**Hand-over after the visit: unpowered table-mounted arm support exoskeleton**

The customer is a specialist maker of rehabilitation aids who sells through dealers to clinics. Their patients train a weak shoulder while seated at a table. The forearm lies strapped in a cradle, and the device carries its weight while the patient makes the movement. They expect to sell 200 a year at a middle price, well below powered trainers.

What they need:

- Support for an arm load of 1 to 5 kg at the cradle, set by hand without tools. Over the whole lift it should stay within a fifth of its mid-height value.
- At least 250 mm of lift in one movement, and 650 mm of reach from the clamp at every height. A light push of 5 N should move the arm sideways.
- At least 300 mm of height setting for different chairs and tables. The arm must not crash down when that setting is released.
- Forearm tilt of 25 degrees down and 50 up, held at any angle.
- Fits table tops 20 to 50 mm thick without drilling, and covers no more than 100 x 50 mm of the top.
- Stays on the table undamaged if somebody leans on the cradle with 150 N.
- Holds still while an arm is strapped in or out, and does not trap fingers.
- Forearms up to 300 mm round, with straps that the patient closes with the other hand.
- No more than 6 kg, since therapists carry it between rooms.
- Used indoors and wiped with disinfectant between patients.

The maker is a small machining workshop. They will not pay for moulds or press tools, and one fitter assembles each unit, so nothing should need shimming to fit.

The designer's answer:

## What the arm asks of the table

The rated load is 50 N on the middle of the cushion. With everything in line that point is 836 mm from the post, so the arm puts 42 N m on the post. The device's own weight adds about 10. A lean of 150 N makes it about 135 N m. The clamp may lie only 50 mm onto the table, so this moment has a very short base to stand on.

## Letting the arm float

| Choice | Option | At the brief's limits | Result |
|---|---|---|---|
| Carrying | Overhead sling, 1 m cord | 300 mm sideways pulls back with 50 x 0.31 = 16 N | over 5 N |
| | Single lifting lever | tilts the next swivel by 46 degrees; the arm runs downhill with 36 N | over 5 N |
| | Parallelogram between upright swivels | the swivels stay upright at every height | chosen |
| Balance | Counterweight on a 100 mm tail | 69 N x 200 / 100 = 138 N, or 14 kg | over 6 kg |
| | Coil compression spring | 471 to 403 N over 51 mm needs about 350 mm of deflection | longer than the link |
| | Gas spring | force rises by only a fifth over its stroke | chosen |
| Clamping | One M10 screw | 4.3 kN at a firm 7 N m | a lean asks 6.3 kN |
| | Two M10 screws | 8.6 kN | chosen |

The link is 200 mm between pivots and swings 46 degrees each way: 2 x 200 x sin 46° = 288 mm of lift. Carriage, link and brackets put the tube swivel 360 mm from the post. An S-bent tube adds 430 and drops 191, which brings the cradle down toward the table.

## Balancing 1 to 5 kg

The 400 N gas spring pushes from a nut below the upper base pivot to an anchor under the upper channel. Lowering the nut lengthens the spring's lever. With the nut down and the link level, 436 N x 35.4 mm = 15.4 N m, or 77 N at the tip. The device takes about 19.5 N of that.

| Lift left for the arm, N | Bottom | Level | Top |
|---|---|---|---|
| Nut up | 8 | 9 | 10 |
| Nut down | 67 | 58 | 50 |

The anchor's eye hangs 20 mm below the link's line, which evens the lift. An M8 screw moves the nut 22.5 mm in 18 turns of a T-handle. The thread locks itself, so the setting stays.

## A link that does not twist

With the arm swung aside, the link is twisted by 27 N m. The lower link is therefore a closed tube, 45 x 20 x 2, with a notch at its base end that clears the lift screw. In the closed length, shear is 27,000 / (2 x 43 x 18 x 2) = 9 MPa. The same section slit open would be about 120 times softer. The upper link is a folded channel that shrouds the spring.

The gap between the two links narrows equally at both ends of the lift. One pair of rubber pads on the spring anchor therefore stops both ends.

## Axes: need against capacity

| Axis | Needs | Has |
|---|---|---|
| Base swivel | 46 N m | 740 N on each 6001 bearing, 62 apart; static rating about 2.3 kN |
| Lift, at the top | 69.5 N x 139 mm = 9.66 N m | 9.70 N m from the spring, before its seal's drag |
| Tube swivel | 27 N m | 435 N on each 6001 |
| Cuff swivel | 2.3 N m and 50 N down | 86 N radial on each 608, 27 apart; static rating 1.37 kN |
| Cuff tilt | 50 N x 80 mm = 4 N m, with a 300 mm forearm fully down | 0.2 x 2.7 kN x (4.5 + 5.5) mm = 5.4 N m from its two friction faces |

There are no motors, cables or hoses.

## Post and clamp

The post is a 28 x 1.5 tube, 778 mm long. At 558 mm, an arm over the table would have its 250 mm of lift only in the top 95 mm of the height setting. With the carriage at its highest, 52 N m leans the post by 0.9 degrees, and the arm drifts with about 0.8 N. A 22 x 1.5 tube would lean twice as far. A lever clamps the carriage, and a separate collar below catches it when the lever is opened.

The clamp plate covers 80 x 43 mm. Its two screws stand side by side under the middle of the pad. The jaw bolts on at two heights, for tops up to 30 and up to 60 mm.

## Keeping hands and heads safe

A plunger locks the link when level. With the strongest setting and no arm it holds 58 N x 200 / 58 = 200 N. The base bracket's hood follows the end of the channel's web, so that a finger cannot get between them.

## Pieces for 200 a year

| Pieces | Material | Process and what it asks |
|---|---|---|
| Clamp body, carriage, brackets, tube socket, yoke, cradle fork, spring anchor | 6061-T6 | milled; rounded pocket corners; bracket bearings go in from outside |
| Clamp jaw | 6061-T6 angle | sawn, drilled |
| Tube and cuff barrels, spacers | 6061-T6 | turned |
| Upper channel | 5052-H32, 3 mm | laser-cut, folded; 4 mm inside bends |
| Lower box | 6063-T6 tube | sawn, milled |
| Catch plate | 304 sheet | laser-cut |
| Post, S-tube | 304 tube | sawn, the S-tube also bent; both bends at radius 50 |
| Swivel and tilt pins, bushes, plug, stem, handle rod, keeper, stop sleeve | 303 | turned |
| Pivot pins, axles, thimbles | C45 | turned |
| Pivot hubs; lift screw; jaw nuts | 7075-T6; 42CrMo4; 11SMnPb30 | turned |
| Lift nut | brass C360 | milled |
| Liners, post cap | acetal | turned |
| Cradle, handle, pull tabs, strap stay | PA12 | powder-printed, without moulds |
| Pads; straps and hook tape; cushion | NBR; fabric; foam | cut; straps sewn |

Bought parts are the bearings, gas spring, clamp screws with steel thrust pads, levers, collar, index plunger, disc springs, plain bushes, friction washers, a thumb screw that brakes the base swivel, and fasteners.

## Assembly and service

1. Pinch the post in the clamp. The pinch screw faces the table edge, so it is tightened before mounting.
2. Press in the bearings. Spacers and shouldered pins set the swivels without shims.
3. Build the link with the nut wound down, so that the gas spring goes in at full length. Press the channel down for the tip axle.
4. Slide the safety collar and the carriage onto the post and pin on its cap.
5. Hang the link on the carriage, then add the swing arm and the cradle.

The bearings are greased for life. The cushion peels off for renewal.

## Check against the brief

| Target | Verdict |
|---|---|
| 1 to 5 kg, no tools | missed by 3 N at the top, on the way up: at rest as drawn, an estimated 8 to 10 N at the lowest setting, 50 to 67 N at the highest. On the way up, the seal's drag, estimated at 3 N, leaves 47 N at the top, so the patient adds about 3 N. More than 30 g added to the arm takes the top below 50 N even at rest. The swivel brakes and bellows will weigh more than that, so the gas spring must be filled harder to match, and both ends of the setting tested with the changes in |
| Within a fifth | missed: the spring alone stays within 16 %, but the seal's 3 N of drag makes that 21 % at the strongest setting, and is a third of the 9 N at the lightest. Damping the spring against flying up adds to it. Question to the buyer, once both are measured: can patients work with this drag? |
| 250 mm lift | met: 288 beside the table. Over the table, the S-tube's underside rises to 565 mm above the top, so 250 is free in the top 565 - 250 = 315 mm of the height setting. The post's lean takes about 7 of that |
| 650 mm reach | met: 729 at the ends of the lift, 790 level |
| 5 N sideways | to be tested |
| 300 mm height setting, no crash | height met: 554 at worst, where the base swivel's thumb screw meets the clamp. Crash missed: there is none only if the collar is set against the carriage. Left at the bottom, it lets the arm fall all that way. A damper must slow the fall wherever the collar stands |
| Tilt 25 down, 50 up, held | met: 30 and 60, held by 5.4 N m against 4. The lock falls to about 4 N m if greasy, which leaves nothing over, so its friction faces need a cover |
| Tables 20 to 50; 100 x 50 covered | met: up to 60; 80 x 43 |
| 150 N lean | missed while nothing shows that the clamp is firm, and missed at the cradle's front edge; the rest to be tested. The clamp holds if both screws are firm, but an easy turn on each gives only 4.4 of the 6.3 kN; handles that click at 7 N m must show it. The S-tube is 20 x 2 and sees 65 N m / 464 mm³ = 140 MPa. A 16 x 2.5 tube would see 65 N m / 312 mm³ = 208 MPa, about the yield of annealed 304, and might bend for good. Pivot bearings reach an estimated 1300 N of their 1370 N static rating, and the base swivel's 121 N m / 62 mm = 2.0 kN of about 2.3. The tilt lock slips at about 100 N, and the cradle then tips to its stop. On its front edge the lean puts 150 N x 107 mm / 50 mm³ = 320 MPa on the cuff stem's 8 mm journal, where 303 yields at about 240, and over 1400 N on the pivot bearings. The stem needs a thicker journal in larger bearings, and the pivots need stronger ones |
| Still while strapping | missed sideways: the plunger holds the height, but the thumb screw holds the base swivel against only 4 N m / 756 mm = 5 N at full reach, and the tube and cuff swivels stay free. All three need a brake that withstands the pull on a strap. Released unparked and empty, the cradle flies up, at worst at an estimated 3 to 4 m/s before the spring's end damping slows it. It must be damped over its whole extension. A plain damper that holds the cradle to 1 m/s against 67 N takes 7 N from a lift at 0.1 m/s, so one that grips only at speed has to be found, its drag on a slow lift to be tested |
| No finger traps | missed: the channel's sides pass the brackets at 3 mm, so hands must stay off the link. A sewn bellows of coated fabric must cover it, stiffened so that no finger can be pressed through into the gap, and with the parking knob outside. Its pull on the lift is to be tested. Turned back over the S-tube and tilted fully down, the cradle's front comes within 3 mm of the tube; a guard or stop there has still to be worked out. At the ends of their travel the base bracket closes on the carriage, the tube socket on the tip bracket and the cradle fork on the yoke, all outside the bellows; each needs a guard that keeps fingers out |
| 300 mm forearm, one-handed straps | girth met as drawn: the 400 mm strap closes round 330, and the coated one must too. Its one-handed use is to be tested |
| 6 kg | missed with the open changes: about 5.5 as drawn, by the pieces' volumes. The changes still to come may add 0.9, which makes 6.4, so 0.4 must come off, besides what the thicker stem, the larger bearings and the tilt lock's cover add; to be weighed with them in |
| Wiping | missed for the fabric straps, which are riveted in; the cushion, metal and turned plastic wipe clean. The straps must be coated webbing with a one-hand buckle. Printed PA12 is porous, so the cradle, handle, pull tabs and strap stay must be sealed |
| No moulds, press tools or shims | met: the made pieces are machined, cut, folded, bent, sewn or printed, and spacers and shoulders set the bearings |
| Middle price | not costed: pieces, bought parts and the fitter's hours must be priced for 200 a year |

The model that follows is still without these changes. We will not release it until both dampers, the harder gas fill, the bellows, the cradle's guard, the guards at the three joints' stops, the clamp handles, the three swivel brakes, the coated straps, the thicker cuff stem, the larger bearings, the tilt lock's cover and the sealed prints are in, the price is worked out, the excess weight has come off, the open tests are passed, and the buyer has answered on the drag.

design.py (build123d, millimetres) builds the pieces and their assembly, and ends with product, the parts list, where each made piece names the folder of its shop programs. Its other words: bodies: what moves as one, the first standing still; joins: how the copies of a body hold; joints: a tree, each at 0 in the pose drawn; after: joints that move first; holds_by: the pair that keeps a setting, or hand, or load; stops: copies that meet at the end of a range; loops: pins that close a linkage; couples: gears, screws, belts and cables; springs: their two ends; order: each copy with the way it comes from, and how far; show: about six seconds of the product at work; stands: false if it is held, hung or bolted down; mounted: what a wall, door or bench holds; comes_out: pulls right out; carries: the load of its use; yearly: how many are made in a year; spec: the ratings, loads, sizes and flows of such a product; tools: tool points with their payload. Part 1 of 3:

FILE: design.py
"""Table-mounted arm support: a spring-balanced parallelogram and three upright swivels carry a strapped forearm."""

from math import acos, asin, atan2, cos, degrees, hypot, radians, sin

from build123d import *


LOW = (Align.CENTER, Align.CENTER, Align.MIN)
HIGH = (Align.CENTER, Align.CENTER, Align.MAX)
LEAD = 0.5  # lead-in of bores and shaft ends
EDGE = 0.3  # the same, beside a narrow face that bears
SEAT_TIGHT, JOURNAL_SLIP = 0.015, 0.01  # bearing seats N7, journals g6
TIGHT, SLIP = 0.04, 0.03  # pressed and slid into reamed holes
PITCH = {3: 0.5, 4: 0.7, 5: 0.8, 6: 1, 8: 1.25, 10: 1.5}
CLEAR = {5: 5.5, 6: 6.6, 8: 9}

# Setting of the axes
PIVOT_HEIGHT = 211  # lower base pivot over the clamp
CARRIAGE_ANGLE = 90
BASE_ANGLE = 103
LIFT_UP = 46  # and as far down
ARM_ANGLE = -58
CUFF_ANGLE = 171
TILT = 10
HEIGHT_UP = 380  # an arm over the table keeps 250 of lift through the top 315 of the setting

# Table clamp, for tops to 30 thick, and to 60 with the jaw in its lower holes; z = 0 is its top face, the post's axis its origin
CLAMP_W, CLAMP_FRONT, CLAMP_BACK, CLAMP_NOSE = 80, -24, 19, 62
PLATE_T, PLATE_R, PAD_T = 12, 5, 2
SOCKET_H, LEG_H, LEG_FRONT = 54, 119, 6
SLIT, FLOOR_HOLE = 2, 24
FLEX_AT, FLEX_D, FLEX_L = (-29, -4), 16, 44  # a hole opposite the slit lets the socket close
PINCH_X, PINCH_Z, PINCH_BORE, PINCH_SINK, PINCH_THREAD = 28, -26, 15, 8, 16
JAW_TOP, JAW_LEG, JAW_T = -57, 45, 10
JAW_SCREW_X, JAW_SCREW_DROP, JAW_STEP, JAW_HOLE = 12, 22, 30, 8.4
# Two tommy screws, side by side under the middle of the table pad. An easy 3.6 N m on each clamps with 4.4 kN in all, a firm 7 N m with 8.6 kN.
# At full reach 50 N ask 2.4 kN, and a lean of 150 N asks 6.3 kN
SPINDLE_D, SPINDLE_X, SPINDLE_Y, TABLE_T = 10, 25, 41, 25
SPINDLE_LS = 100, 120  # unlike, so that the bars pass each other
JAW_NUT_D, JAW_NUT_L, JAW_NUT_FLANGE, JAW_NUT_T, JAW_NUT_TIGHT = 15, 14, 20, 2, 0.06
FOOT_D, FOOT_H = 40, 9
TOMMY_HEAD, TOMMY_HEAD_L, TOMMY_BAR, TOMMY_BAR_L = 16, 16, 8, 80
CLAMP_TOP = PLATE_T + 2 * PAD_T + TABLE_T + FOOT_H + 1 + max(SPINDLE_LS) + TOMMY_HEAD_L

# Post: ground tube, 28 h9
POST_D, POST_WALL, POST_PLAY = 28, 1.5, 0.05
LINER_D, LINER_L, LINER_FLANGE, LINER_T, LINER_SLIT = 32, 48, 35, 4, 3
BARB_D, BARB_TIP, BARB_L, BARB_RAMP, BARB_GROOVE, BARB_SLOT = 32.8, 31.6, 1.6, 1, 33.4, 2
CAP_D, CAP_H = 34, 16
CAP_BORE, CAP_SOCKET, CAP_PIN, CAP_PIN_L = POST_D + 0.1, 13, 7, 32
COLLAR_D, COLLAR_H, COLLAR_SCREW, COLLAR_SEAT = 48, 15, 19, 4

# Carriage; z = 0 is the height of the lower base pivot
REACH = 80
RING_D, RING_Z = 44, 74
RING_TOP = RING_Z + LINER_L
EAR_X, EAR_W, LEVER_X = -37, 30, -28
WEB_T, WEB_BACK, WEB_FRONT, WEB_SHOULDER, WEB_KNEE, WEB_BLEND = 18, 27, 45, 104, 24, 10
POST_L = LINER_L + PIVOT_HEIGHT + RING_TOP + LINER_T + HEIGHT_UP + CAP_SOCKET

# Upright swivels, each on two 6001 bearings. The pin's shoulder slides in the upper lug and clamps the inner rings onto a bush in the lower one
SWIVEL_BEARING = 12, 28, 8, 17.1  # bore, outside, width, inner ring
SWIVEL_SEAT = SWIVEL_BEARING[1] - SEAT_TIGHT
BARREL_D, BARREL_L, BARREL_GAP = 35, 70, 0.5
BARREL_BORE, RELIEF_D, RELIEF_L = 17, 24, 1
RING_GROOVE, RING_T, RING_SLOT = 29.4, 1.2, 1.3  # DIN 472
SPACER_D, SPACER_WALL, SPACER_L = 16, 1.5, BARREL_L - 2 * SWIVEL_BEARING[2]
BELLY_D, BELLY_L = 27.4, 3
LUG_T, LUG_R, LUG_GAP, LUG_HOLE = 5, 18, BARREL_L + 2 * BARREL_GAP, 15
PIN_HEAD, PIN_HEAD_T, PIN_KEY, PIN_KEY_L = 18, 2.5, 6, 5
BUSH_L, BUSH_FLANGE, BUSH_FLANGE_T, BUSH_HOLE = LUG_T + BARREL_GAP, 21, 4, 8.4
PIN_SHOULDER = BUSH_L + 0.2  # the head stands clear of the lug
PIN_SHANK, PIN_TAIL, PIN_NECK, PIN_NECK_L = PIN_SHOULDER + BARREL_L + BUSH_L - 1, 13, 6.2, 2.65
LOCK_R, LOCK_ANGLE, LOCK_L, LOCK_GAP = 16, -65, 20, 0.35

# Lifting link; brackets have their origin at the lower pivot, links at their base pivot, x toward the tip
LINK_L, SPACING = 200, 58
SHEET, BEND_R = 3, 4
# A pivot bearing takes up to 680 N with 50 N on the cushion and 1300 N under a lean of 150 N; its static rating is 1370 N
PIVOT_BEARING = 8, 22, 7, 12.5  # F608
PIVOT_SEAT, PIVOT_JOURNAL = PIVOT_BEARING[1] - SEAT_TIGHT, PIVOT_BEARING[0] - JOURNAL_SLIP
BEARING_FLANGE, BEARING_FLANGE_T, FLANGE_ROOM = 25, 1.5, 25.3  # the lower flanges are sunk, so that the upper channel passes their pins
CHEEK_IN, CHEEK_T, CHEEK_ROOM = 25, 5, 3
CHEEK_OUT = CHEEK_IN + CHEEK_T
UPPER_IN = CHEEK_OUT + CHEEK_ROOM
UPPER_OUT = UPPER_IN + SHEET
UPPER_TOP, UPPER_DEEP, UPPER_WEB_BACK, UPPER_END, UPPER_TAPER, UPPER_NOTCH_R = 16, 41, 14, 16, 18, 16
# With the arm swung aside the link is twisted by 27 N m. The lower link is a closed tube, which bears that with 9 MPa of shear
BOX_W, BOX_H, BOX_BOTTOM, BOX_END = 45, 20, 12, 10
BOX_WALL, BOX_TOP = 2, BOX_H - BOX_BOTTOM
TAIL_NOTCH, TAIL_NOTCH_W = 24, 19
HUB_D, HUB_HEAD, HUB_THREAD = 11, 12.5, 18
PIVOT_HEAD, PIVOT_HEAD_T, PIVOT_KEY, PIVOT_KEY_L = 17, 1.5, 4, 3.5
PIVOT_STEP, PIVOT_STEP_L, PIVOT_SHANK, PIVOT_TAIL, PIVOT_NECK, PIVOT_NECK_L = 12, 0.3, 13, 10, 4.6, 2
# At the hub's head the pin clamps the inner ring, which locates the link. At its other end the pin bottoms in the hub, and the ring floats on it
HUB_FLOAT = 0.3  # on each side of the ring
HUB_FIXED_END = CHEEK_OUT - PIVOT_BEARING[2]
HUB_FLOAT_END = HUB_FIXED_END - HUB_FLOAT
HUB_FIXED_PILOT, HUB_FLOAT_PILOT = PIVOT_SHANK - PIVOT_BEARING[2] + LEAD, PIVOT_SHANK - PIVOT_BEARING[2] - 2 * HUB_FLOAT
AXLE_L, AXLE_THREAD = 2 * UPPER_OUT, 13
THIMBLE_D, THIMBLE_T, THIMBLE_SINK, THIMBLE_PLAY = 11, 3.5, 11.2, 0.1
THIMBLE_L = UPPER_OUT - CHEEK_OUT - BEARING_FLANGE_T - THIMBLE_PLAY

# Brackets
SWIVEL_X, WALL_OUT, WALL_IN, TAPER_X, POCKET_R, CHEEK_REACH = 40, 21, 15, 17, 5.5, 30
BASE_LUG, TIP_LUG = -7, -18  # underside of the lower lug
BASE_TOP, TIP_TOP = (z + LUG_GAP + 2 * LUG_T for z in (BASE_LUG, TIP_LUG))
BASE_FRONT, BASE_BOTTOM, BASE_TOE, BASE_HEEL = 21, -18, 13, 6
RIB_FRONT, RIB_T, RIB_W = -4, 5, 16
# The base bracket's bridge is a hood over the upper pivot. The end of the channel's web follows it, so that no finger gets between them
BRIDGE_FRONT, BRIDGE_T, BRIDGE_R, BASE_SHOULDER = 16.5, 8, BASE_TOP - SPACING, 30
BRIDGE_SLOT, BRIDGE_SLOT_BACK = 4, 12  # lets the catch plate pass
BRIDGE_SLOT_Y, BRIDGE_SLOT_H = BRIDGE_SLOT / 2 - CHEEK_IN, BRIDGE_T + POCKET_R
ROOF_FRONT, ROOF_BACK, ROOF_FALL, TIP_POCKET_TOP, TIP_BOSS_R, ROOF_R, RIDGE_R = 16.5, 13.5, 7, 65, 14.5, 5, 8

# Parking: when the link is level, a plunger in the middle of the channel's far flange drops into a catch plate on the lower link.
# It works one pivot spacing from its arc's centre, and takes 200 N from the strongest spring setting, 480 N from a lean of 150 N
PARK_X, PARK_Z, PARK_HOLE = LINK_L / 2, -20, 10.2
PLUNGER_D, PLUNGER_PITCH, PLUNGER_THREAD, PLUNGER_PIN, PLUNGER_TRAVEL = 10, 1, 10, 6, 6
CATCH_T, CATCH_L, CATCH_FOOT, CATCH_BOTTOM, CATCH_RIM, CATCH_R = 1.5, 92, 68, -10.5, 9, 3  # the pin rides on it all through the lift
CATCH_SLOT = 6.3, 8
CATCH_RIVET_PITCH, CATCH_RIVET_HOLE = 25, 4.1
CATCH_RIVETS = [(PARK_X + n * CATCH_RIVET_PITCH, BOX_TOP - BOX_H / 2) for n in (-1, 0, 1)]

# Gas spring of 400 N, 480 when shut. It pushes from the lift nut, under the upper base pivot, to an anchor under the upper channel.
# Over the stroke, and less the device's own 19.5 N, it lifts 8 to 10 N with the nut up, 33 to 37 as drawn, and 50 to 67 with the nut down; its seal drags 3 N at the cuff.
# It runs free, and is damped only over the last 15 of its extension, where an emptied cuff nears the top
GAS_ROD, GAS_ROD_L, GAS_TUBE, GAS_TUBE_L = 6, 85, 15, 105
EYE_D, EYE_T, EYE_NECK, EYE_END, EYE_PIN, EYE_SLOT, CLEVIS_W = 12, 6, 8, 16, 6, 6.5, 16
EYE_SEAT = EYE_PIN - 0.02  # grips the hardened pin
EYE_X, EYE_Z, ANCHOR_R = 177, -20, 8  # the eye hangs 6 degrees under the link's line, which evens the lift
ANCHOR_BACK, ANCHOR_FRONT, ANCHOR_W, ANCHOR_T, ANCHOR_SLOT = 123, 176, 42, 6, 7.5
ANCHOR_SCREWS = [(x, y) for x in (137, 170) for y in (-15.5, 15.5)]
ANCHOR_TOP = UPPER_TOP - SHEET
ANCHOR_THREAD, ANCHOR_BLEND = 9, 8.5

# The anchor stands astride the gas spring. At both ends of the lift a pad in each of its feet lands on the lower link, close to its side walls.
# An emptied cuff that flies up crushes them by 2 to 3 degrees of lift; with the nut down, the spring clears the link for 4
STOP_PAD_L, STOP_PAD_W, STOP_PAD_T, STOP_SEAT, STOP_LIP, FEET_GAP, FEET_ROOF = 24, 8, 6, 1, 2, 20, -2
FEET_FRONT = ANCHOR_BACK + STOP_PAD_L + 2 * STOP_LIP
STOP_PAD_X, STOP_PAD_Y = (ANCHOR_BACK + FEET_FRONT) / 2, (ANCHOR_W - STOP_PAD_W) / 2
STOP_PAD_Z = BOX_TOP - SPACING * cos(radians(LIFT_UP))
FEET_Z = STOP_PAD_Z + STOP_PAD_T - STOP_SEAT

# Adjuster: the screw stands behind the base pivots, and a groove in the bracket's wall takes the spring's thrust from the nut
SCREW_X, SCREW_D = -12, 8
NUT_Z, NUT_LOW, NUT_HIGH = 33, 22.5, 45  # height of the spring's eye; low lifts most
NUT_BACK, NUT_FRONT, NUT_H, NUT_R = -18.1, -6.5, 26, 6.5
GUIDE_FLOOR, GUIDE_W = NUT_BACK - 0.1, CLEVIS_W + 0.4
SCREW_HEAD, SCREW_HEAD_L, SCREW_SOCKET, SCREW_PIN = 14, 15, 11, 5
JOURNAL_PLAY, SCREW_RELIEF, SCREW_RELIEF_L = 0.04, 6.2, 2.65
# The spring's push along the screw turns round as the link passes level, and reaches 340 N. Disc springs hold the screw's head down with 500 N,
# and a nylon-tipped set screw in the nut wedges the thread's flanks together
DISC_SPRING, DISC_FREE, DISC_COUNT, DISC_SQUEEZE = (6.2, 12.5, 0.7), 1, 6, 1  # DIN 2093 A, stacked alternately
DISC_H = DISC_FREE - DISC_SQUEEZE / DISC_COUNT
THRUST_WASHER = 6, 19, 1  # AS 0619
DRAG_SCREW, DRAG_ACCESS = 4, 5
TOP_BUSH, TAIL_BUSH = (10, 12, 7, 18, 1), (6, 10, 6, 14, 2)  # bore, outside, length, flange and its thickness
RIB_TOP = BASE_BOTTOM + RIB_T
STOP_D, STOP_BORE, STOP_ROOM, STOP_L = 11.5, 8.2, 11.8, NUT_LOW - NUT_H / 2 - RIB_TOP
KEEPER_L = 8
DISC_TOP = BASE_BOTTOM - TAIL_BUSH[4] - THRUST_WASHER[2]
KEEPER_TOP = DISC_TOP - DISC_COUNT * DISC_H
SCREW_SEAT = BASE_TOP + TOP_BUSH[4]
SCREW_SHOULDER = NUT_HIGH + NUT_H / 2 - SCREW_SEAT
SCREW_THREAD_END = RIB_TOP + 1 - SCREW_SEAT
SCREW_END = KEEPER_TOP - KEEPER_L - SCREW_SEAT
ROD_D, ROD_L, ROD_PLAY = 8, 124, 0.05
HANDLE_L, HANDLE_T, HANDLE_H, HANDLE_HUB, HANDLE_HUB_H, HANDLE_SOCKET, HANDLE_PIN, HANDLE_ANGLE = 60, 18, 24, 16, 8, 24, 18, 30

# Swing arm; its origin is on the tube swivel, at the height of the lower tip pivot
TUBE_D, TUBE_WALL, TUBE_R, TUBE_BEND = 20, 2, 50, 86  # a lean of 150 N bends it with 140 MPa
TUBE_Z, TUBE_START, TUBE_KNEE, DROP, SPAN = 17, 18, 119, 191, 430
BLOCK_X, BLOCK_W, BLOCK_H, BLOCK_R, BLOCK_PIN = 43, 26, 46, 3, 30
BLOCK_SCREW, BLOCK_SINK, BLOCK_BORE, BLOCK_PLAY = 16.5, 9, 9.5, 0.1
PLUG_SEAT, PLUG_L, PLUG_PIN, PLUG_COLLAR, PLUG_CONE = 17, 26, 14, 2, 5  # the tube's end is reamed
PLUG_D = PLUG_SEAT - 0.05
SPIGOT_D, SPIGOT_L, SPIGOT_PLAY = 10, 13, 0.03
STEM_FOOT, STEM_BOTTOM, STEM_STEP, STEM_NECK = 15, -9, 14, 12
TUBE_END = SPAN - STEM_FOOT / 2 - PLUG_CONE - PLUG_COLLAR

# Cuff swivel on two 608 bearings; its origin is on the tube's axis
CUFF_BEARING = 8, 22, 7, 12.5
CUFF_SEAT, CUFF_JOURNAL = CUFF_BEARING[1] - SEAT_TIGHT, CUFF_BEARING[0] - JOURNAL_SLIP
CUP_D, CUP_Z, CUP_L, CUP_BORE, CUP_RECESS = 42, 19, 38, 18, 4
CUP_TOP = CUP_Z + CUP_L
CUFF_SPACER_D, CUFF_SPACER_BORE, CUFF_SPACER_L = 12, 8.2, CUP_L - CUP_RECESS - 2 * CUFF_BEARING[2]
CIRCLIP_GROOVE, CIRCLIP_T, CIRCLIP_SLOT, STEM_TIP, STEM_PLAY = 7.6, 0.8, 0.9, 2.5, 0.1  # DIN 471
CIRCLIP_Z = CUP_TOP - CUP_RECESS + STEM_PLAY
YOKE_D, YOKE_T, YOKE_PILOT, YOKE_ROOM, YOKE_SCREWS, YOKE_THREAD = 38, 4, 2, 17, 30, 8
YOKE_SPIGOT, YOKE_HOLE, YOKE_SINK = CUFF_SEAT - 0.06, 3.4, 6.8
TILT_X, TILT_RISE, TONGUE_W, TONGUE_R = -7, 8.5, 16, 8
TILT_BUSH = 6, 8, 6  # bore, outside, length; sunk under the friction washers

# Tilt lock, in the cradle's coordinates. A lever draws the tilt pin's head, the tongue and the fork's far cheek together with 2.7 kN, so that no cheek bends.
TILT_UP, TILT_DOWN = 60, 30  # the fork's flanks land on the yoke
FRICTION_WASHER = 6.1, 16, 1
FORK_OUT, FORK_BACK, FORK_FRONT, FORK_BRIDGE, FORK_R, FORK_PLAY = 17, -13, 27, 12, 9.5, 0.3
FORK_FAR = TONGUE_W / 2 + FRICTION_WASHER[2]
FORK_NEAR = -FORK_FAR - FORK_PLAY
FORK_SCREWS = [(x, side * y) for x, y in ((-9, 13), (18, 8)) for side in (-1, 1)]
TILT_HEAD, TILT_HEAD_L, TILT_PIN_L, TILT_THREAD, TILT_NECK, TILT_NECK_L = 12, 9, 36, 9, 4.6, 2
KEY_D, KEY_L, KEY_HOLE = 3, 20, 4  # a cross pin, loose in the head, keeps the tilt pin from turning and from coming out
KEY_Y, KEY_ANGLE = -FORK_FAR - TILT_HEAD_L / 2, 270 - TILT_UP
WAVE_WASHER, TILT_WASHER = (6.4, 12, 0.5), (6.4, 12, 1.6)
TILT_LEVER_ANGLE, TILT_LEVER_OPEN = 125, 60

# Cradle; its origin is on the tilt axis, x toward the wrist
CRADLE_BACK, CRADLE_FRONT, CRADLE_FLOOR, CRADLE_FLAT, CRADLE_R, CRADLE_WALL = -16, 126, 8.5, 12, 44.5, 3.5
REAR_WING_H, WING_H, WAIST_H, WAIST_FROM, WAIST_TO = 22, 29, 15, 24, 78
STRAP_W, STRAP_T, STRAP_AT, STRAP_OVER = 74, 2, (10, 97), 62
STRAP_TAIL, TAPE_W, TAPE_T = 98, 70, 1  # the strap is 400 long, and laps by 50 on a forearm of 330 girth
RIVET_ANGLE, RIVET_HOLE, RIVET_SINK, RIVET_SINK_L = 40, 4.2, 7, 0.8  # up the sides, clear of the ulna; the flat heads are drawn flush into the strap
CUSHION_T, CUSHION_WRAP = 5, 80
TAB_W, TAB_L, TAB_ROOT, TAB_T, TAB_ANGLE = 24, 29, 11, 2, 17
STAY_W, STAY_WRAP, STAY_INSET = 7, 108, 7
STRAP_Z, STRAP_R = CRADLE_FLOOR + CRADLE_WALL, CRADLE_R - CRADLE_WALL
CUSHION_X = sum(STRAP_AT) / 2


def polar(r, angle, about=(0, 0)):
    return about[0] + r * cos(radians(angle)), about[1] + r * sin(radians(angle))


def meeting(angle_a, offset_a, angle_b, offset_b):
    """Where two lines cross, each given by the direction of its normal and its distance from the origin."""
    a, b = radians(angle_a), radians(angle_b)
    return (offset_a * sin(b) - offset_b * sin(a)) / sin(b - a), (offset_b * cos(a) - offset_a * cos(b)) / sin(b - a)


LUG_SLOPE = degrees(atan2(CHEEK_OUT, TAPER_X - SWIVEL_X) - acos(LUG_R / hypot(CHEEK_OUT, TAPER_X - SWIVEL_X)))
WALL_CORNER = meeting(0, WALL_OUT - SWIVEL_X, LUG_SLOPE, LUG_R)
LOCK_AT = polar(LOCK_R, LOCK_ANGLE, (-SWIVEL_X, 0))
TIP_AT = polar(LINK_L, LIFT_UP)
GAS_LINE = polar(EYE_Z, LIFT_UP + 90, polar(EYE_X, LIFT_UP, (0, SPACING - NUT_Z)))
GAS_SPAN, GAS_ANGLE = hypot(*GAS_LINE), degrees(atan2(GAS_LINE[1], GAS_LINE[0]))


def swing(neck):
    """How far a swivel turns each way until a neck of that width meets the bracket's corner."""
    return degrees(atan2(WALL_CORNER[1], WALL_CORNER[0]) - asin(neck / 2 / hypot(*WALL_CORNER)))


def outline(corners):
    """A closed sketch through (x, y) corners; a third number rounds that corner."""
    with BuildSketch(mode=Mode.PRIVATE) as sketch:
        with BuildLine():
            Polyline([c[:2] for c in corners], close=True)
        make_face()
        for x, y, *radius in corners:
            if radius:
                fillet(sketch.vertices().sort_by_distance((x, y, 0))[0], radius[0])
    face = sketch.sketch.face()
    return face if face.normal_at().Z > 0 else -face


def half_section(corners):
    """The (radius, z) section of a round piece, ready to revolve."""
    return Plane.XZ * outline(corners)


def at_side(y):
    """The side view's plane, that far along y; it looks toward -y."""
    return Plane.XZ.offset(-y)


# ---------------------------------------------------------------- clamp and post


def clamp_plan():
    x = CLAMP_W / 2
    return outline([(-x, CLAMP_FRONT, 2), (x, CLAMP_FRONT, 2), (x, CLAMP_NOSE, PLATE_R), (-x, CLAMP_NOSE, PLATE_R)])


def jaw_screws(drop):
    return [(x, JAW_TOP - JAW_SCREW_DROP - drop) for x in (-JAW_SCREW_X, JAW_SCREW_X)]


def make_clamp_body():
    side = [(CLAMP_FRONT, 0), (CLAMP_NOSE, 0), (CLAMP_NOSE, -PLATE_T), (CLAMP_BACK, -PLATE_T), (CLAMP_BACK, -LEG_H), (LEG_FRONT, -LEG_H), (LEG_FRONT, -SOCKET_H), (CLAMP_FRONT, -SOCKET_H)]
    with BuildPart() as body:
        extrude(Plane.YZ * outline(side), CLAMP_W / 2, both=True)
        extrude(clamp_plan(), -LEG_H, mode=Mode.INTERSECT)
        CounterSinkHole(LINER_D / 2, LINER_D / 2 + LEAD, LINER_L, 90)
        Hole(FLOOR_HOLE / 2, SOCKET_H)
        with Locations((0, 0, -LINER_L)):
            Cylinder(BARB_GROOVE / 2, BARB_SLOT, align=LOW, mode=Mode.SUBTRACT)
        with Locations(Pos(*FLEX_AT, -SOCKET_H) * Rot(180, 0, 0)):
            Hole(FLEX_D / 2, FLEX_L)
        with Locations((CLAMP_W / 4, 0, 0)):
            Box(CLAMP_W / 2, SLIT, SOCKET_H, align=HIGH, mode=Mode.SUBTRACT)
        with Locations(Pos(PINCH_X, CLAMP_BACK, PINCH_Z) * Rot(-90, 0, 0)):
            CounterBoreHole(CLEAR[8] / 2, PINCH_BORE / 2, PINCH_SINK, CLAMP_BACK)
            Hole(4, CLAMP_BACK + SLIT / 2 + PINCH_THREAD + 2)
        with Locations(*[Pos(x, CLAMP_BACK, z) * Rot(-90, 0, 0) for drop in (0, JAW_STEP) for x, z in jaw_screws(drop)]):
            Hole(4, CLAMP_BACK - LEG_FRONT)
    return body.part


def make_clamp_jaw():
    """A length of angle; its origin is the outer corner."""
    with BuildPart() as jaw:
        extrude(Plane.YZ * outline([(0, 0), (JAW_LEG, 0), (JAW_LEG, -JAW_T), (JAW_T, -JAW_T), (JAW_T, -JAW_LEG), (0, -JAW_LEG)]), CLAMP_W / 2, both=True)
        with Locations(*[(x, SPINDLE_Y - CLAMP_BACK, 0) for x in (-SPINDLE_X, SPINDLE_X)]):
            CounterSinkHole(JAW_NUT_D / 2, JAW_NUT_D / 2 + LEAD, JAW_T, 90)
        with Locations(*[Pos(x, JAW_T, z - JAW_TOP) * Rot(-90, 0, 0) for x, z in jaw_screws(0)]):
            Hole(JAW_HOLE / 2, JAW_T)
    return jaw.part


def make_jaw_nut():
    bore, r, flange = SPINDLE_D / 2, (JAW_NUT_D + JAW_NUT_TIGHT) / 2, JAW_NUT_FLANGE / 2
    with BuildPart() as nut:
        revolve(half_section([(bore, -JAW_NUT_L), (r - LEAD, -JAW_NUT_L), (r, LEAD - JAW_NUT_L), (r, 0), (flange, 0), (flange, JAW_NUT_T), (bore, JAW_NUT_T)]))
    return nut.part


def table_pad_outline():
    x = CLAMP_W / 2 - 1
    return outline([(-x, CLAMP_BACK + 1, 2), (x, CLAMP_BACK + 1, 2), (x, CLAMP_NOSE - 1, PLATE_R), (-x, CLAMP_NOSE - 1, PLATE_R)])


def make_table_pad():
    with BuildPart() as pad:
        extrude(table_pad_outline(), PAD_T)
    return pad.part


def make_foot_pad():
    with BuildPart() as pad:
        Cylinder(FOOT_D / 2, PAD_T, align=LOW)
    return pad.part


def make_liner():
    """Its barb snaps into a groove, and the post then keeps it there."""
    bore, r, flange = (POST_D + POST_PLAY) / 2, LINER_D / 2, LINER_FLANGE / 2
    barb = [(BARB_TIP / 2, -LINER_L), (BARB_D / 2, BARB_RAMP - LINER_L), (BARB_D / 2, BARB_L - LINER_L), (r, BARB_L - LINER_L)]
    with BuildPart() as liner:
        revolve(half_section([(bore, LEAD - LINER_L), (bore + LEAD, -LINER_L), *barb, (r, 0), (flange, 0), (flange, LINER_T - LEAD), (flange - LEAD, LINER_T), (bore + LEAD, LINER_T), (bore, LINER_T - LEAD)]))
        Box(LINER_FLANGE, LINER_SLIT, 2 * LINER_L, align=(Align.MIN, Align.CENTER, Align.CENTER), mode=Mode.SUBTRACT)
    return liner.part


def make_post():
    with BuildPart() as post:
        Cylinder(POST_D / 2, POST_L, align=LOW)
        Hole(POST_D / 2 - POST_WALL)
        with Locations(Pos(0, 0, POST_L - CAP_SOCKET + CAP_PIN) * Rot(0, 90, 0)):
            Hole(2)
    return post.part


def make_post_cap():
    """A cup over the post's end: the carriage stops at its rim, short of the pin."""
    r, bore = CAP_D / 2, CAP_BORE / 2
    with BuildPart() as cap:
        revolve(half_section([(0, CAP_SOCKET), (bore, CAP_SOCKET), (bore, LEAD), (bore + LEAD, 0), (r, 0), (r, CAP_H - 2), (r - 2, CAP_H), (0, CAP_H)]))
        with Locations(Pos(0, 0, CAP_PIN) * Rot(0, 90, 0)):
            Hole(2)
    return cap.part


# ---------------------------------------------------------------- carriage and swivels

CARRIAGE_BOTTOM = BASE_LUG + LUG_T + BARREL_GAP
CARRIAGE_TOP = CARRIAGE_BOTTOM + BARREL_L
LEVER_Z = RING_Z + LINER_L / 2
RING_GROOVES = SWIVEL_BEARING[2] + RING_T / 2, BARREL_L - SWIVEL_BEARING[2] - RING_T / 2  # the bore runs through; a circlip backs each bearing


def carriage_plan():
    with BuildSketch(mode=Mode.PRIVATE) as plan:
        Circle(RING_D / 2)
        Rectangle(REACH, WEB_T, align=(Align.MIN, Align.CENTER))
        Rectangle(-EAR_X, EAR_W, align=(Align.MAX, Align.CENTER))
        with Locations((REACH, 0)):
            Circle(BARREL_D / 2)
        fillet([v for v in plan.vertices() if abs(v.Y) > 1 and v.X > EAR_X + 1], WEB_BLEND)
        fillet(plan.vertices().group_by(Axis.X)[0], 4)
    return plan.sketch.face()


def carriage_side():
    """Runs 1 past the plan at both ends."""
    back, front = EAR_X - 1, REACH + BARREL_D / 2 + 1
    return outline([(back, RING_Z), (WEB_BACK, RING_Z), (WEB_BACK, WEB_KNEE, 20), (WEB_FRONT + 4, CARRIAGE_BOTTOM, 12), (front, CARRIAGE_BOTTOM), (front, CARRIAGE_TOP),
                    (WEB_FRONT, CARRIAGE_TOP, 5.5), (WEB_FRONT - 5, WEB_SHOULDER, 25), (RING_D / 2, RING_TOP), (back, RING_TOP)])


def make_carriage():
    with BuildPart() as carriage:
        extrude(Plane.XZ * carriage_side(), RING_D, both=True)
        extrude(carriage_plan(), 2 * RING_TOP, both=True, mode=Mode.INTERSECT)
        with Locations((0, 0, RING_TOP)):
            CounterSinkHole(LINER_D / 2, LINER_D / 2 + LEAD, LINER_L, 90)
            Box(-EAR_X, SLIT, LINER_L, align=(Align.MAX, Align.CENTER, Align.MAX), mode=Mode.SUBTRACT)
        with Locations((0, 0, RING_Z)):
            Cylinder(BARB_GROOVE / 2, BARB_SLOT, align=LOW, mode=Mode.SUBTRACT)
        with Locations(Pos(LEVER_X, -EAR_W / 2, LEVER_Z) * Rot(90, 0, 0)):
            CounterBoreHole(4, CLEAR[8] / 2, EAR_W / 2, EAR_W)
        with Locations(Pos(REACH, 0, CARRIAGE_TOP), Pos(REACH, 0, CARRIAGE_BOTTOM) * Rot(180, 0, 0)):
            CounterSinkHole(SWIVEL_SEAT / 2, SWIVEL_SEAT / 2 + LEAD, BARREL_L, 90)
        with Locations(*[(REACH, 0, CARRIAGE_BOTTOM + z) for z in RING_GROOVES]):
            Cylinder(RING_GROOVE / 2, RING_SLOT, mode=Mode.SUBTRACT)
    return carriage.part


def make_swivel_pin():
    """z = 0 is the underside of the head."""
    r, shoulder, head = (SWIVEL_BEARING[0] - JOURNAL_SLIP) / 2, (LUG_HOLE - SLIP) / 2, PIN_HEAD / 2
    neck, end = -PIN_SHANK - PIN_NECK_L, -PIN_SHANK - PIN_TAIL
    with BuildPart() as pin:
        revolve(half_section([(0, end), (3, end), (4, end + 1), (4, neck), (PIN_NECK / 2, neck), (PIN_NECK / 2, -PIN_SHANK), (r - LEAD, -PIN_SHANK), (r, LEAD - PIN_SHANK), (r, -PIN_SHOULDER),
                              (shoulder - EDGE, -PIN_SHOULDER), (shoulder, EDGE - PIN_SHOULDER), (shoulder, 0), (head, 0), (head, PIN_HEAD_T - LEAD), (head - LEAD, PIN_HEAD_T), (0, PIN_HEAD_T)]))
        with BuildSketch(Plane.XY.offset(PIN_HEAD_T)):
            RegularPolygon(PIN_KEY / 2, 6, major_radius=False)
        extrude(amount=-PIN_KEY_L, mode=Mode.SUBTRACT)
        with Locations((0, 0, PIN_HEAD_T)):
            Hole(PIN_KEY / 2 + 0.05, PIN_KEY_L + 1.5)
    return pin.part


def make_swivel_spacer():
    with BuildPart() as spacer:
        Cylinder(SPACER_D / 2, SPACER_L, align=LOW)
        Hole(SPACER_D / 2 - SPACER_WALL)
    return spacer.part


def make_carriage_spacer():
    """Its belly keeps it in the middle of the carriage's wide bore until the pin comes."""
    with BuildPart() as spacer:
        Cylinder(SPACER_D / 2, SPACER_L)
        Cylinder(BELLY_D / 2, BELLY_L)
        Hole(SPACER_D / 2 - SPACER_WALL)
    return spacer.part


def make_swivel_bush():
    """z = 0 is the underside of the lower lug; the dome nut bears on the flange."""
    r, bore, flange, hole = (LUG_HOLE + TIGHT) / 2, (SWIVEL_BEARING[0] + SLIP) / 2, BUSH_FLANGE / 2, BUSH_HOLE / 2
    with BuildPart() as bush:
        revolve(half_section([(hole, -BUSH_FLANGE_T), (flange, -BUSH_FLANGE_T), (flange, 0), (r, 0), (r, BUSH_L - EDGE), (r - EDGE, BUSH_L), (bore + EDGE, BUSH_L), (bore, BUSH_L - EDGE), (bore, 0), (hole, 0)]))
    return bush.part


# ---------------------------------------------------------------- lifting link


def bracket_plan():
    """Seen from above, with the lugs toward +x."""
    touch, back = polar(LUG_R, LUG_SLOPE, (SWIVEL_X, 0)), -CHEEK_REACH
    with BuildSketch(mode=Mode.PRIVATE) as plan:
        with BuildLine():
            Polyline(touch, (TAPER_X, CHEEK_OUT), (back, CHEEK_OUT), (back, -CHEEK_OUT), (TAPER_X, -CHEEK_OUT), (touch[0], -touch[1]))
            ThreePointArc((touch[0], -touch[1]), (SWIVEL_X + LUG_R, 0), touch)
        make_face()
    return plan.sketch.face()


def base_side():
    """Runs 1 past the lugs' tips."""
    back = -SWIVEL_X - LUG_R - 1
    return outline([(back, BASE_LUG), (-WALL_OUT, BASE_LUG, 8.5), (-WALL_OUT, BASE_BOTTOM), (BASE_TOE, BASE_BOTTOM, 4), (BASE_FRONT, BASE_LUG, 6), (BASE_FRONT, BASE_SHOULDER, 8), (BRIDGE_FRONT, BASE_TOP, BRIDGE_R), (back, BASE_TOP)])


def base_heel():
    """What is cut from the cheeks' lower rear corners."""
    return [(BASE_HEEL, BASE_BOTTOM), (-WALL_OUT - 8.5, BASE_LUG), (-WALL_OUT - 8.5, BASE_BOTTOM)]


def base_pocket():
    """The room between the cheeks as (y, z), open below on both sides of the rib."""
    top, rib, out = BASE_TOP - BRIDGE_T, RIB_TOP, BASE_BOTTOM - 12
    half = [(RIB_W / 2, rib, 2), (RIB_W / 2, out), (CHEEK_IN, out), (CHEEK_IN, top, POCKET_R)]
    return outline(half + [(-c[0], *c[1:]) for c in reversed(half)])


def base_guide():
    """The groove in the wall that the lift nut runs in, as (y, z)."""
    y, past = GUIDE_W / 2, NUT_H / 2 + POCKET_R + 0.5
    return outline([(-y, NUT_LOW - past, POCKET_R), (y, NUT_LOW - past, POCKET_R), (y, NUT_HIGH + past, POCKET_R), (-y, NUT_HIGH + past, POCKET_R)])


def pivot_seats():
    """Room for a bracket's four bearings, which are all pressed in from outside."""
    seat = PIVOT_SEAT / 2
    with BuildPart(mode=Mode.PRIVATE) as seats:
        for z, face in ((0, CHEEK_OUT - BEARING_FLANGE_T), (SPACING, CHEEK_OUT)):
            with Locations(Pos(0, 0, z) * Rot(90, 0, 0), Pos(0, 0, z) * Rot(-90, 0, 0)):
                Cylinder(seat, face, align=LOW)
                with Locations((0, 0, face)):
                    Cone(seat, seat + EDGE, EDGE, align=HIGH)
                    Cylinder(FLANGE_ROOM / 2, BEARING_FLANGE_T, align=LOW)
    return seats.part


def make_base_bracket():
    with BuildPart() as bracket:
        extrude(Plane.XZ * base_side(), CHEEK_OUT, both=True)
        extrude(Rot(0, 0, 180) * bracket_plan(), 2 * BASE_TOP, both=True, mode=Mode.INTERSECT)
        with Locations((-WALL_OUT, 0, BASE_LUG + LUG_T)):
            Box(SWIVEL_X, 2 * CHEEK_OUT, LUG_GAP, align=(Align.MAX, Align.CENTER, Align.MIN), mode=Mode.SUBTRACT)
        extrude(Plane.YZ.offset(-WALL_IN) * base_pocket(), WALL_IN + BASE_FRONT, mode=Mode.SUBTRACT)
        with Locations((RIB_FRONT, 0, BASE_BOTTOM)):
            Box(BASE_FRONT, RIB_W + 2, RIB_T + 1, align=(Align.MIN, Align.CENTER, Align.MIN), mode=Mode.SUBTRACT)
        with Locations((BRIDGE_SLOT_BACK, BRIDGE_SLOT_Y, BASE_TOP)):
            Box(BASE_FRONT, BRIDGE_SLOT, BRIDGE_SLOT_H, align=(Align.MIN, Align.CENTER, Align.MAX), mode=Mode.SUBTRACT)
        for y in (-RIB_W / 2, CHEEK_OUT):
            extrude(at_side(y) * outline(base_heel()), CHEEK_OUT - RIB_W / 2, mode=Mode.SUBTRACT)
        extrude(Plane.YZ.offset(GUIDE_FLOOR) * base_guide(), -GUIDE_FLOOR, mode=Mode.SUBTRACT)
        add(pivot_seats(), mode=Mode.SUBTRACT)
        with Locations(Pos(-SWIVEL_X, 0, BASE_TOP), Pos(-SWIVEL_X, 0, BASE_LUG) * Rot(180, 0, 0)):
            CounterSinkHole(LUG_HOLE / 2, LUG_HOLE / 2 + LEAD, LUG_T, 90)
        with Locations((SCREW_X, 0, BASE_TOP)):
            CounterSinkHole(TOP_BUSH[1] / 2, TOP_BUSH[1] / 2 + LEAD, TOP_BUSH[2], 90)
            CounterBoreHole(TAIL_BUSH[1] / 2, STOP_ROOM / 2, BASE_TOP - RIB_TOP, BASE_TOP - BASE_BOTTOM)
        with Locations(Pos(SCREW_X, -CHEEK_OUT, NUT_Z) * Rot(90, 0, 0)):
            Hole(DRAG_ACCESS / 2, CHEEK_T)
        with Locations((*LOCK_AT, BASE_LUG)):
            Hole(3, LUG_T)
    return bracket.part


def tip_side():
    """The roof lies flush with the upper channel's ears at the top of the lift. Runs 1 past the lugs' tips."""
    front = SWIVEL_X + LUG_R + 1
    roof_front, roof_back = ((angle, offset + SPACING * sin(radians(angle))) for angle, offset in ((LIFT_UP, ROOF_FRONT), (90 + LIFT_UP + ROOF_FALL, ROOF_BACK)))
    back, under = (195, TIP_BOSS_R), (260, TIP_BOSS_R + 1)
    return outline([(front, TIP_LUG), (front, TIP_TOP), (*meeting(90, TIP_TOP, *roof_front), 8.5), (*meeting(*roof_front, *roof_back), RIDGE_R), (*meeting(*roof_back, *back), ROOF_R), (*meeting(*back, *under), TIP_BOSS_R), meeting(*under, 90, TIP_LUG)])


def tip_pocket():
    return outline([(CHEEK_IN, TIP_LUG - 12), (CHEEK_IN, TIP_POCKET_TOP, POCKET_R), (-CHEEK_IN, TIP_POCKET_TOP, POCKET_R), (-CHEEK_IN, TIP_LUG - 12)])


def make_tip_bracket():
    with BuildPart() as bracket:
        extrude(Plane.XZ * tip_side(), CHEEK_OUT, both=True)
        extrude(bracket_plan(), 2 * TIP_TOP, both=True, mode=Mode.INTERSECT)
        with Locations((WALL_OUT, 0, TIP_LUG + LUG_T)):
            Box(SWIVEL_X, 2 * CHEEK_OUT, LUG_GAP, align=(Align.MIN, Align.CENTER, Align.MIN), mode=Mode.SUBTRACT)
        extrude(Plane.YZ.offset(WALL_IN) * tip_pocket(), -WALL_IN - CHEEK_REACH, mode=Mode.SUBTRACT)
        add(pivot_seats(), mode=Mode.SUBTRACT)
        with Locations(Pos(SWIVEL_X, 0, TIP_TOP), Pos(SWIVEL_X, 0, TIP_LUG) * Rot(180, 0, 0)):
            CounterSinkHole(LUG_HOLE / 2, LUG_HOLE / 2 + LEAD, LUG_T, 90)
    return bracket.part


UPPER_FOLD = UPPER_TOP - SHEET - BEND_R  # where the flat of the flange begins


def upper_flange():
    """From the web's tip end round to its base end. The notch clears the lower tip pivot at the top of the lift."""
    # The lower corner at the base end is cut back, so that it clears the carriage in every pose
    web_end, end, relief = LINK_L - UPPER_WEB_BACK, LINK_L + UPPER_END, UPPER_FOLD - 2
    notch = LINK_L - SPACING * sin(radians(LIFT_UP))
    a, b, top = notch + UPPER_NOTCH_R - 1, notch - UPPER_NOTCH_R + 1, UPPER_NOTCH_R - UPPER_DEEP
    return [(web_end, UPPER_FOLD), (web_end, relief, 1.2), (web_end + 3, relief, 1.2), (web_end + 3, UPPER_TOP - 1, 2), (end, UPPER_TOP - 1, 4), (end, -10.5, 6), (LINK_L - UPPER_TAPER, -UPPER_DEEP, 4),
            (a, -UPPER_DEEP, 2), (a, top, 13), (b, top, 13), (b, -UPPER_DEEP, 2), (17, -UPPER_DEEP, 5), (-12, -8, 10), (-10, UPPER_FOLD - 0.5, 8), (UPPER_WEB_BACK, UPPER_FOLD - 0.5), (UPPER_WEB_BACK, UPPER_FOLD)]


def upper_web():
    """Section (y, z) of the web with its two bends."""
    flat, face = UPPER_FOLD - 1, UPPER_TOP - SHEET
    return outline([(UPPER_OUT, flat), (UPPER_OUT, UPPER_TOP, BEND_R + SHEET), (-UPPER_OUT, UPPER_TOP, BEND_R + SHEET), (-UPPER_OUT, flat), (-UPPER_IN, flat), (-UPPER_IN, face, BEND_R), (UPPER_IN, face, BEND_R), (UPPER_IN, flat)])


def make_upper_channel():
    with BuildPart() as channel:
        extrude(Plane.YZ.offset(UPPER_WEB_BACK) * upper_web(), LINK_L - 2 * UPPER_WEB_BACK)
        for y in (UPPER_OUT, -UPPER_IN):
            extrude(at_side(y) * outline(upper_flange()), SHEET)
        with Locations(*[Pos(x, 0, 0) * Rot(90, 0, 0) for x in (0, LINK_L)]):
            Hole(THIMBLE_D / 2)
        with Locations(*[(x, y, UPPER_TOP) for x, y in ANCHOR_SCREWS]):
            Hole(CLEAR[5] / 2, SHEET)
        with Locations(Pos(PARK_X, -UPPER_OUT, PARK_Z) * Rot(90, 0, 0)):
            Hole(PARK_HOLE / 2, SHEET)
    return channel.part


def box_side():
    start, end = -BOX_END, LINK_L + BOX_END
    return outline([(start, BOX_TOP, BOX_TOP), (start, -BOX_BOTTOM, BOX_END), (end, -BOX_BOTTOM, BOX_END), (end, BOX_TOP, BOX_TOP)])


def tail_notch():
    """Clears the lift screw and its nut."""
    start, y = -BOX_END - 1, TAIL_NOTCH_W / 2
    return outline([(start, -y), (TAIL_NOTCH, -y, 6), (TAIL_NOTCH, y, 6), (start, y)])


def make_lower_box():
    with BuildPart() as box:
        extrude(Plane.XZ * box_side(), BOX_W / 2, both=True)
        with Locations((LINK_L / 2, 0, BOX_TOP - BOX_H / 2)):
            Box(LINK_L + 2 * BOX_END, BOX_W - 2 * BOX_WALL, BOX_H - 2 * BOX_WALL, mode=Mode.SUBTRACT)
        extrude(tail_notch(), BOX_H, both=True, mode=Mode.SUBTRACT)
        with Locations(*[Pos(x, 0, 0) * Rot(90, 0, 0) for x in (0, LINK_L)]):
            Hole(HUB_D / 2)
        with Locations(*[Pos(x, -BOX_W / 2, z) * Rot(90, 0, 0) for x, z in CATCH_RIVETS]):
            Hole(CATCH_RIVET_HOLE / 2, BOX_WALL)
    return box.part


def catch_outline():
    """In the lower link's side view. Its top follows the plunger's arc."""
    foot, end, top = CATCH_FOOT / 2, CATCH_L / 2, SPACING + CATCH_RIM
    half = [(foot, CATCH_BOTTOM), (end, BOX_TOP), (end, top)]
    with BuildSketch(mode=Mode.PRIVATE) as plate:
        add(outline([(PARK_X + x, z) for x, z in half] + [(PARK_X - x, z) for x, z in reversed(half)]))
        with Locations((PARK_X, PARK_Z)):
            Circle(top, mode=Mode.INTERSECT)
        fillet(plate.vertices(), CATCH_R)
    return plate.sketch.face()


def catch_slot():
    with BuildSketch(mode=Mode.PRIVATE) as slot:
        with Locations((PARK_X, PARK_Z + SPACING)):
            SlotOverall(CATCH_SLOT[1], CATCH_SLOT[0], rotation=90)
    return slot.sketch.face()


def make_catch_plate():
    with BuildPart() as plate:
        extrude(catch_outline(), CATCH_T, dir=(0, 0, 1))
        extrude(catch_slot(), CATCH_T, both=True, mode=Mode.SUBTRACT)
        with Locations(*CATCH_RIVETS):
            Hole(CATCH_RIVET_HOLE / 2)
    return plate.part


def make_pivot_hub():
    """Pressed through the lower link as far as its head; each end pilots a pivot pin."""
    r, head = (HUB_D + TIGHT) / 2, HUB_HEAD / 2
    with BuildPart() as hub:
        revolve(half_section([(0, -HUB_FLOAT_END), (r - EDGE, -HUB_FLOAT_END), (r, EDGE - HUB_FLOAT_END), (r, BOX_W / 2), (head, BOX_W / 2), (head, HUB_FIXED_END), (0, HUB_FIXED_END)]))
        for end, pilot in ((Pos(0, 0, HUB_FIXED_END), HUB_FIXED_PILOT), (Pos(0, 0, -HUB_FLOAT_END) * Rot(180, 0, 0), HUB_FLOAT_PILOT)):
            with Locations(end):
                CounterBoreHole(3, (PIVOT_BEARING[0] + SLIP) / 2, pilot, HUB_THREAD + 2)
    return hub.part


def make_pivot_pin():
    """z = 0 is the step under the head, which bears on the inner ring alone."""
    r, step, head, top = PIVOT_JOURNAL / 2, PIVOT_STEP / 2, PIVOT_HEAD / 2, PIVOT_STEP_L + PIVOT_HEAD_T
    neck, end = -PIVOT_SHANK - PIVOT_NECK_L, -PIVOT_SHANK - PIVOT_TAIL
    with BuildPart() as pin:
        revolve(half_section([(0, end), (2.2, end), (3, end + 0.8), (3, neck), (PIVOT_NECK / 2, neck), (PIVOT_NECK / 2, -PIVOT_SHANK), (r - EDGE, -PIVOT_SHANK), (r, EDGE - PIVOT_SHANK), (r, 0),
                              (step, 0), (step, PIVOT_STEP_L), (head, PIVOT_STEP_L), (head, top - LEAD), (head - LEAD, top), (0, top)]))
        with BuildSketch(Plane.XY.offset(top)):
            RegularPolygon(PIVOT_KEY / 2, 6, major_radius=False)
        extrude(amount=-PIVOT_KEY_L, mode=Mode.SUBTRACT)
        with Locations((0, 0, top)):
            Hole(PIVOT_KEY / 2 + 0.05, PIVOT_KEY_L + 1.5)
    return pin.part


def make_pivot_axle():
    with BuildPart() as axle:
        Cylinder(PIVOT_JOURNAL / 2, AXLE_L)
        chamfer(axle.edges().filter_by(GeomType.CIRCLE), EDGE)
        with Locations(Pos(0, 0, AXLE_L / 2), Pos(0, 0, -AXLE_L / 2) * Rot(180, 0, 0)):
            Hole(2.5, AXLE_THREAD)
    return axle.part


def make_pivot_thimble():
    """Goes through the upper channel's ear onto the axle's end, and locates the inner ring. z = 0 is the underside of the head."""
    r, bore, head = (THIMBLE_D - SLIP) / 2, (PIVOT_BEARING[0] + SLIP) / 2, PIVOT_HEAD / 2
    with BuildPart() as thimble:
        revolve(half_section([(0, 0), (bore, 0), (bore, -THIMBLE_L), (r - LEAD, -THIMBLE_L), (r, LEAD - THIMBLE_L), (r, 0), (head, 0), (head, THIMBLE_T - 1), (head - 1, THIMBLE_T), (0, THIMBLE_T)]))
        with Locations((0, 0, THIMBLE_T)):
            CounterSinkHole(CLEAR[5] / 2, THIMBLE_SINK / 2, THIMBLE_T, 90)
    return thimble.part


def anchor_side():
    back, front, bottom, plate = EYE_X - ANCHOR_R, EYE_X + ANCHOR_R, EYE_Z - ANCHOR_R, ANCHOR_TOP - ANCHOR_T
    return outline([(ANCHOR_BACK, ANCHOR_TOP), (ANCHOR_BACK, FEET_Z), (FEET_FRONT, FEET_Z), (FEET_FRONT, plate, ANCHOR_BLEND), (back, plate, ANCHOR_BLEND),
                    (back, bottom, ANCHOR_R - 1), (front, bottom, ANCHOR_R - 1), (front, EYE_Z + EYE_D / 2, ANCHOR_R), (ANCHOR_FRONT, ANCHOR_TOP)])


ANCHOR_ARCH = (FEET_FRONT + EYE_X - ANCHOR_R) / 2  # the crown between feet and fork

def make_spring_anchor():
    """In the upper channel's coordinates."""
    plate = ANCHOR_TOP - ANCHOR_T
    with BuildPart() as anchor:
        extrude(Plane.XZ * anchor_side(), ANCHOR_W / 2, both=True)
        with Locations((ANCHOR_ARCH, 0, FEET_ROOF)):
            Box(LINK_L, FEET_GAP, SPACING, align=(Align.MAX, Align.CENTER, Align.MAX), mode=Mode.SUBTRACT)
        with Locations((ANCHOR_ARCH, 0, plate)):
            for side, edge in ((1, Align.MIN), (-1, Align.MAX)):
                with Locations((0, side * CLEVIS_W / 2, 0)):
                    Box(LINK_L, ANCHOR_W, SPACING, align=(Align.MIN, edge, Align.MAX), mode=Mode.SUBTRACT)
        with Locations((STOP_PAD_X, 0, FEET_Z)):
            Box(STOP_PAD_L, ANCHOR_W, STOP_SEAT, align=LOW, mode=Mode.SUBTRACT)
        with Locations((EYE_X, 0, EYE_Z + ANCHOR_SLOT)):
            Box(3 * ANCHOR_R, EYE_SLOT, 3 * ANCHOR_R, align=HIGH, mode=Mode.SUBTRACT)
        with Locations(Pos(EYE_X, 0, EYE_Z) * Rot(90, 0, 0)):
            Hole(EYE_SEAT / 2)
        with Locations(*[(x, y, ANCHOR_TOP) for x, y in ANCHOR_SCREWS]):
            Hole(2.5, ANCHOR_THREAD + 2 * PITCH[5])
    return anchor.part


def stop_pad_outline():
    x, y = STOP_PAD_L / 2, STOP_PAD_W / 2
    return outline([(-x, -y, 2), (x, -y, 2), (x, y, 2), (-x, y, 2)])


def make_stop_pad():
    with BuildPart() as pad:
        extrude(stop_pad_outline(), STOP_PAD_T)
    return pad.part


def nut_side():
    half = [(NUT_BACK, NUT_H / 2), (NUT_FRONT, NUT_H / 2), (NUT_FRONT, NUT_R, 3.5), (NUT_R, NUT_R, NUT_R - 0.5)]
    return outline(half + [(c[0], -c[1], *c[2:]) for c in reversed(half)])


def make_lift_nut():
    """A fork for the spring's eye, which is its origin."""
    with BuildPart() as nut:
        extrude(Plane.XZ * nut_side(), CLEVIS_W / 2, both=True)
        with Locations((NUT_FRONT, 0, 0)):
            Box(3 * NUT_R, EYE_SLOT, NUT_H, align=(Align.MIN, Align.CENTER, Align.CENTER), mode=Mode.SUBTRACT)
        with Locations(Rot(90, 0, 0)):
            Hole(EYE_SEAT / 2)
        with Locations((SCREW_X, 0, 0)):
            Hole(SCREW_D / 2)
        with Locations(Pos(SCREW_X, -CLEVIS_W / 2, 0) * Rot(90, 0, 0)):
            Hole(DRAG_SCREW / 2, CLEVIS_W / 2)
    return nut.part


def make_stop_sleeve():
    with BuildPart() as sleeve:
        Cylinder(STOP_D / 2, STOP_L, align=LOW)
        Hole(STOP_BORE / 2)
    return sleeve.part


def make_lift_screw():
    """z = 0 is the underside of the head. M8 locks itself, so that the setting stays. The nut stops at its shoulder, and on the stop sleeve."""
    head, top, tail = SCREW_HEAD / 2, (TOP_BUSH[0] - JOURNAL_PLAY) / 2, (TAIL_BUSH[0] - JOURNAL_PLAY) / 2
    r, relief, thread_top = SCREW_D / 2, SCREW_RELIEF / 2, SCREW_SHOULDER - SCREW_RELIEF_L
    with BuildPart() as screw:
        revolve(half_section([(0, SCREW_END), (tail - LEAD, SCREW_END), (tail, SCREW_END + LEAD), (tail, SCREW_THREAD_END), (r, SCREW_THREAD_END + 1), (r, thread_top), (relief, thread_top), (relief, SCREW_SHOULDER),
                              (top, SCREW_SHOULDER), (top, 0), (head, 0), (head, SCREW_HEAD_L - 1), (head - 1, SCREW_HEAD_L), (0, SCREW_HEAD_L)]))
        with Locations((0, 0, SCREW_HEAD_L)):
            Hole((ROD_D + ROD_PLAY) / 2, SCREW_SOCKET)
        with Locations(*[Pos(0, 0, z) * Rot(90, 0, 0) for z in (SCREW_HEAD_L - SCREW_PIN, SCREW_END + KEEPER_L / 2)]):
            Hole(1.5)
    return screw.part


def make_screw_keeper():
    """Pressed against the disc springs and pinned on the lift screw's tail, so that no turning undoes it."""
    with BuildPart() as keeper:
        Cylinder(SCREW_HEAD / 2, KEEPER_L)
        Hole(TAIL_BUSH[0] / 2)
        with Locations(Rot(90, 0, 0)):
            Hole(1.5)
    return keeper.part


ROD_PINS = SCREW_SOCKET - SCREW_PIN, ROD_L - HANDLE_SOCKET + HANDLE_PIN


def make_handle_rod():
    with BuildPart() as rod:
        Cylinder(ROD_D / 2, ROD_L, align=LOW)
        chamfer(rod.edges().filter_by(GeomType.CIRCLE), LEAD)
        with Locations(Pos(0, 0, ROD_PINS[0]) * Rot(90, 0, 0), Pos(0, 0, ROD_PINS[1]) * Rot(0, 90, 0)):
            Hole(1.5)
    return rod.part


def make_handle():
    top, x = HANDLE_HUB_H + HANDLE_H, HANDLE_L / 2
    with BuildPart() as handle:
        extrude(Plane.XZ * outline([(-x, top, 8), (-x, HANDLE_HUB_H + 4, 7), (-HANDLE_HUB, HANDLE_HUB_H, 30), (HANDLE_HUB, HANDLE_HUB_H, 30), (x, HANDLE_HUB_H + 4, 7), (x, top, 8)]), HANDLE_T / 2, both=True)
        fillet(handle.faces().filter_by(Axis.Y).edges(), 5)
        Cylinder(HANDLE_HUB / 2, HANDLE_HUB_H + HANDLE_H / 2, align=LOW)
        with Locations(Rot(180, 0, 0)):
            CounterSinkHole(ROD_D / 2 + 0.15, ROD_D / 2 + 0.8, HANDLE_SOCKET, 90)
        with Locations(Pos(0, 0, HANDLE_PIN) * Rot(0, 90, 0)):
            Hole(1.5)
    return handle.part


# ---------------------------------------------------------------- swing arm

BARREL_Z = TIP_LUG + LUG_T + BARREL_GAP
BLOCK_SCREWS = TUBE_Z - BLOCK_SCREW, TUBE_Z + BLOCK_SCREW


def barrel_room():
    """Two bearing seats, each relieved for the inner ring, and the way of the spacer between them."""
    seat, width = SWIVEL_SEAT / 2, SWIVEL_BEARING[2]
    end = [(0, 0), (seat + LEAD, 0), (seat, LEAD), (seat, width), (RELIEF_D / 2, width), (RELIEF_D / 2, width + RELIEF_L), (BARREL_BORE / 2, width + RELIEF_L)]
    return half_section(end + [(r, BARREL_L - z) for r, z in reversed(end)])


def make_tube_barrel():
    with BuildPart() as barrel:
        Cylinder(BARREL_D / 2, BARREL_L, align=LOW)
        chamfer(barrel.edges().filter_by(GeomType.CIRCLE), LEAD)
        revolve(barrel_room(), mode=Mode.SUBTRACT)
        with Locations(*[Pos(BARREL_D / 2, 0, z - BARREL_Z) * Rot(0, 90, 0) for z in BLOCK_SCREWS]):
            Hole(2.5, BARREL_D / 2)
    return barrel.part


def block_plan():
    y = BLOCK_W / 2
    with BuildSketch(mode=Mode.PRIVATE) as plan:
        add(outline([(0, -y), (BLOCK_X, -y, BLOCK_R), (BLOCK_X, y, BLOCK_R), (0, y)]))
        Circle(BARREL_D / 2, mode=Mode.SUBTRACT)
    return plan.sketch.face()


def make_tube_socket():
    """Its saddle sits on the barrel; the origin is where the tube's axis meets the swivel's."""
    bore = (TUBE_D + BLOCK_PLAY) / 2
    with BuildPart() as socket:
        extrude(block_plan(), BLOCK_H / 2, both=True)
        with Locations(Pos(BLOCK_X, 0, 0) * Rot(0, 90, 0)):
            CounterSinkHole(bore, bore + LEAD, BLOCK_X, 90)
            with Locations((-BLOCK_SCREW, 0), (BLOCK_SCREW, 0)):
                CounterBoreHole(CLEAR[5] / 2, BLOCK_BORE / 2, BLOCK_SINK, BLOCK_X)
        with Locations(Pos(BLOCK_PIN, 0, 0) * Rot(90, 0, 0)):
            Hole(2)
    return socket.part


TUBE_HEEL = TUBE_KNEE + DROP * cos(radians(TUBE_BEND)) / sin(radians(TUBE_BEND))
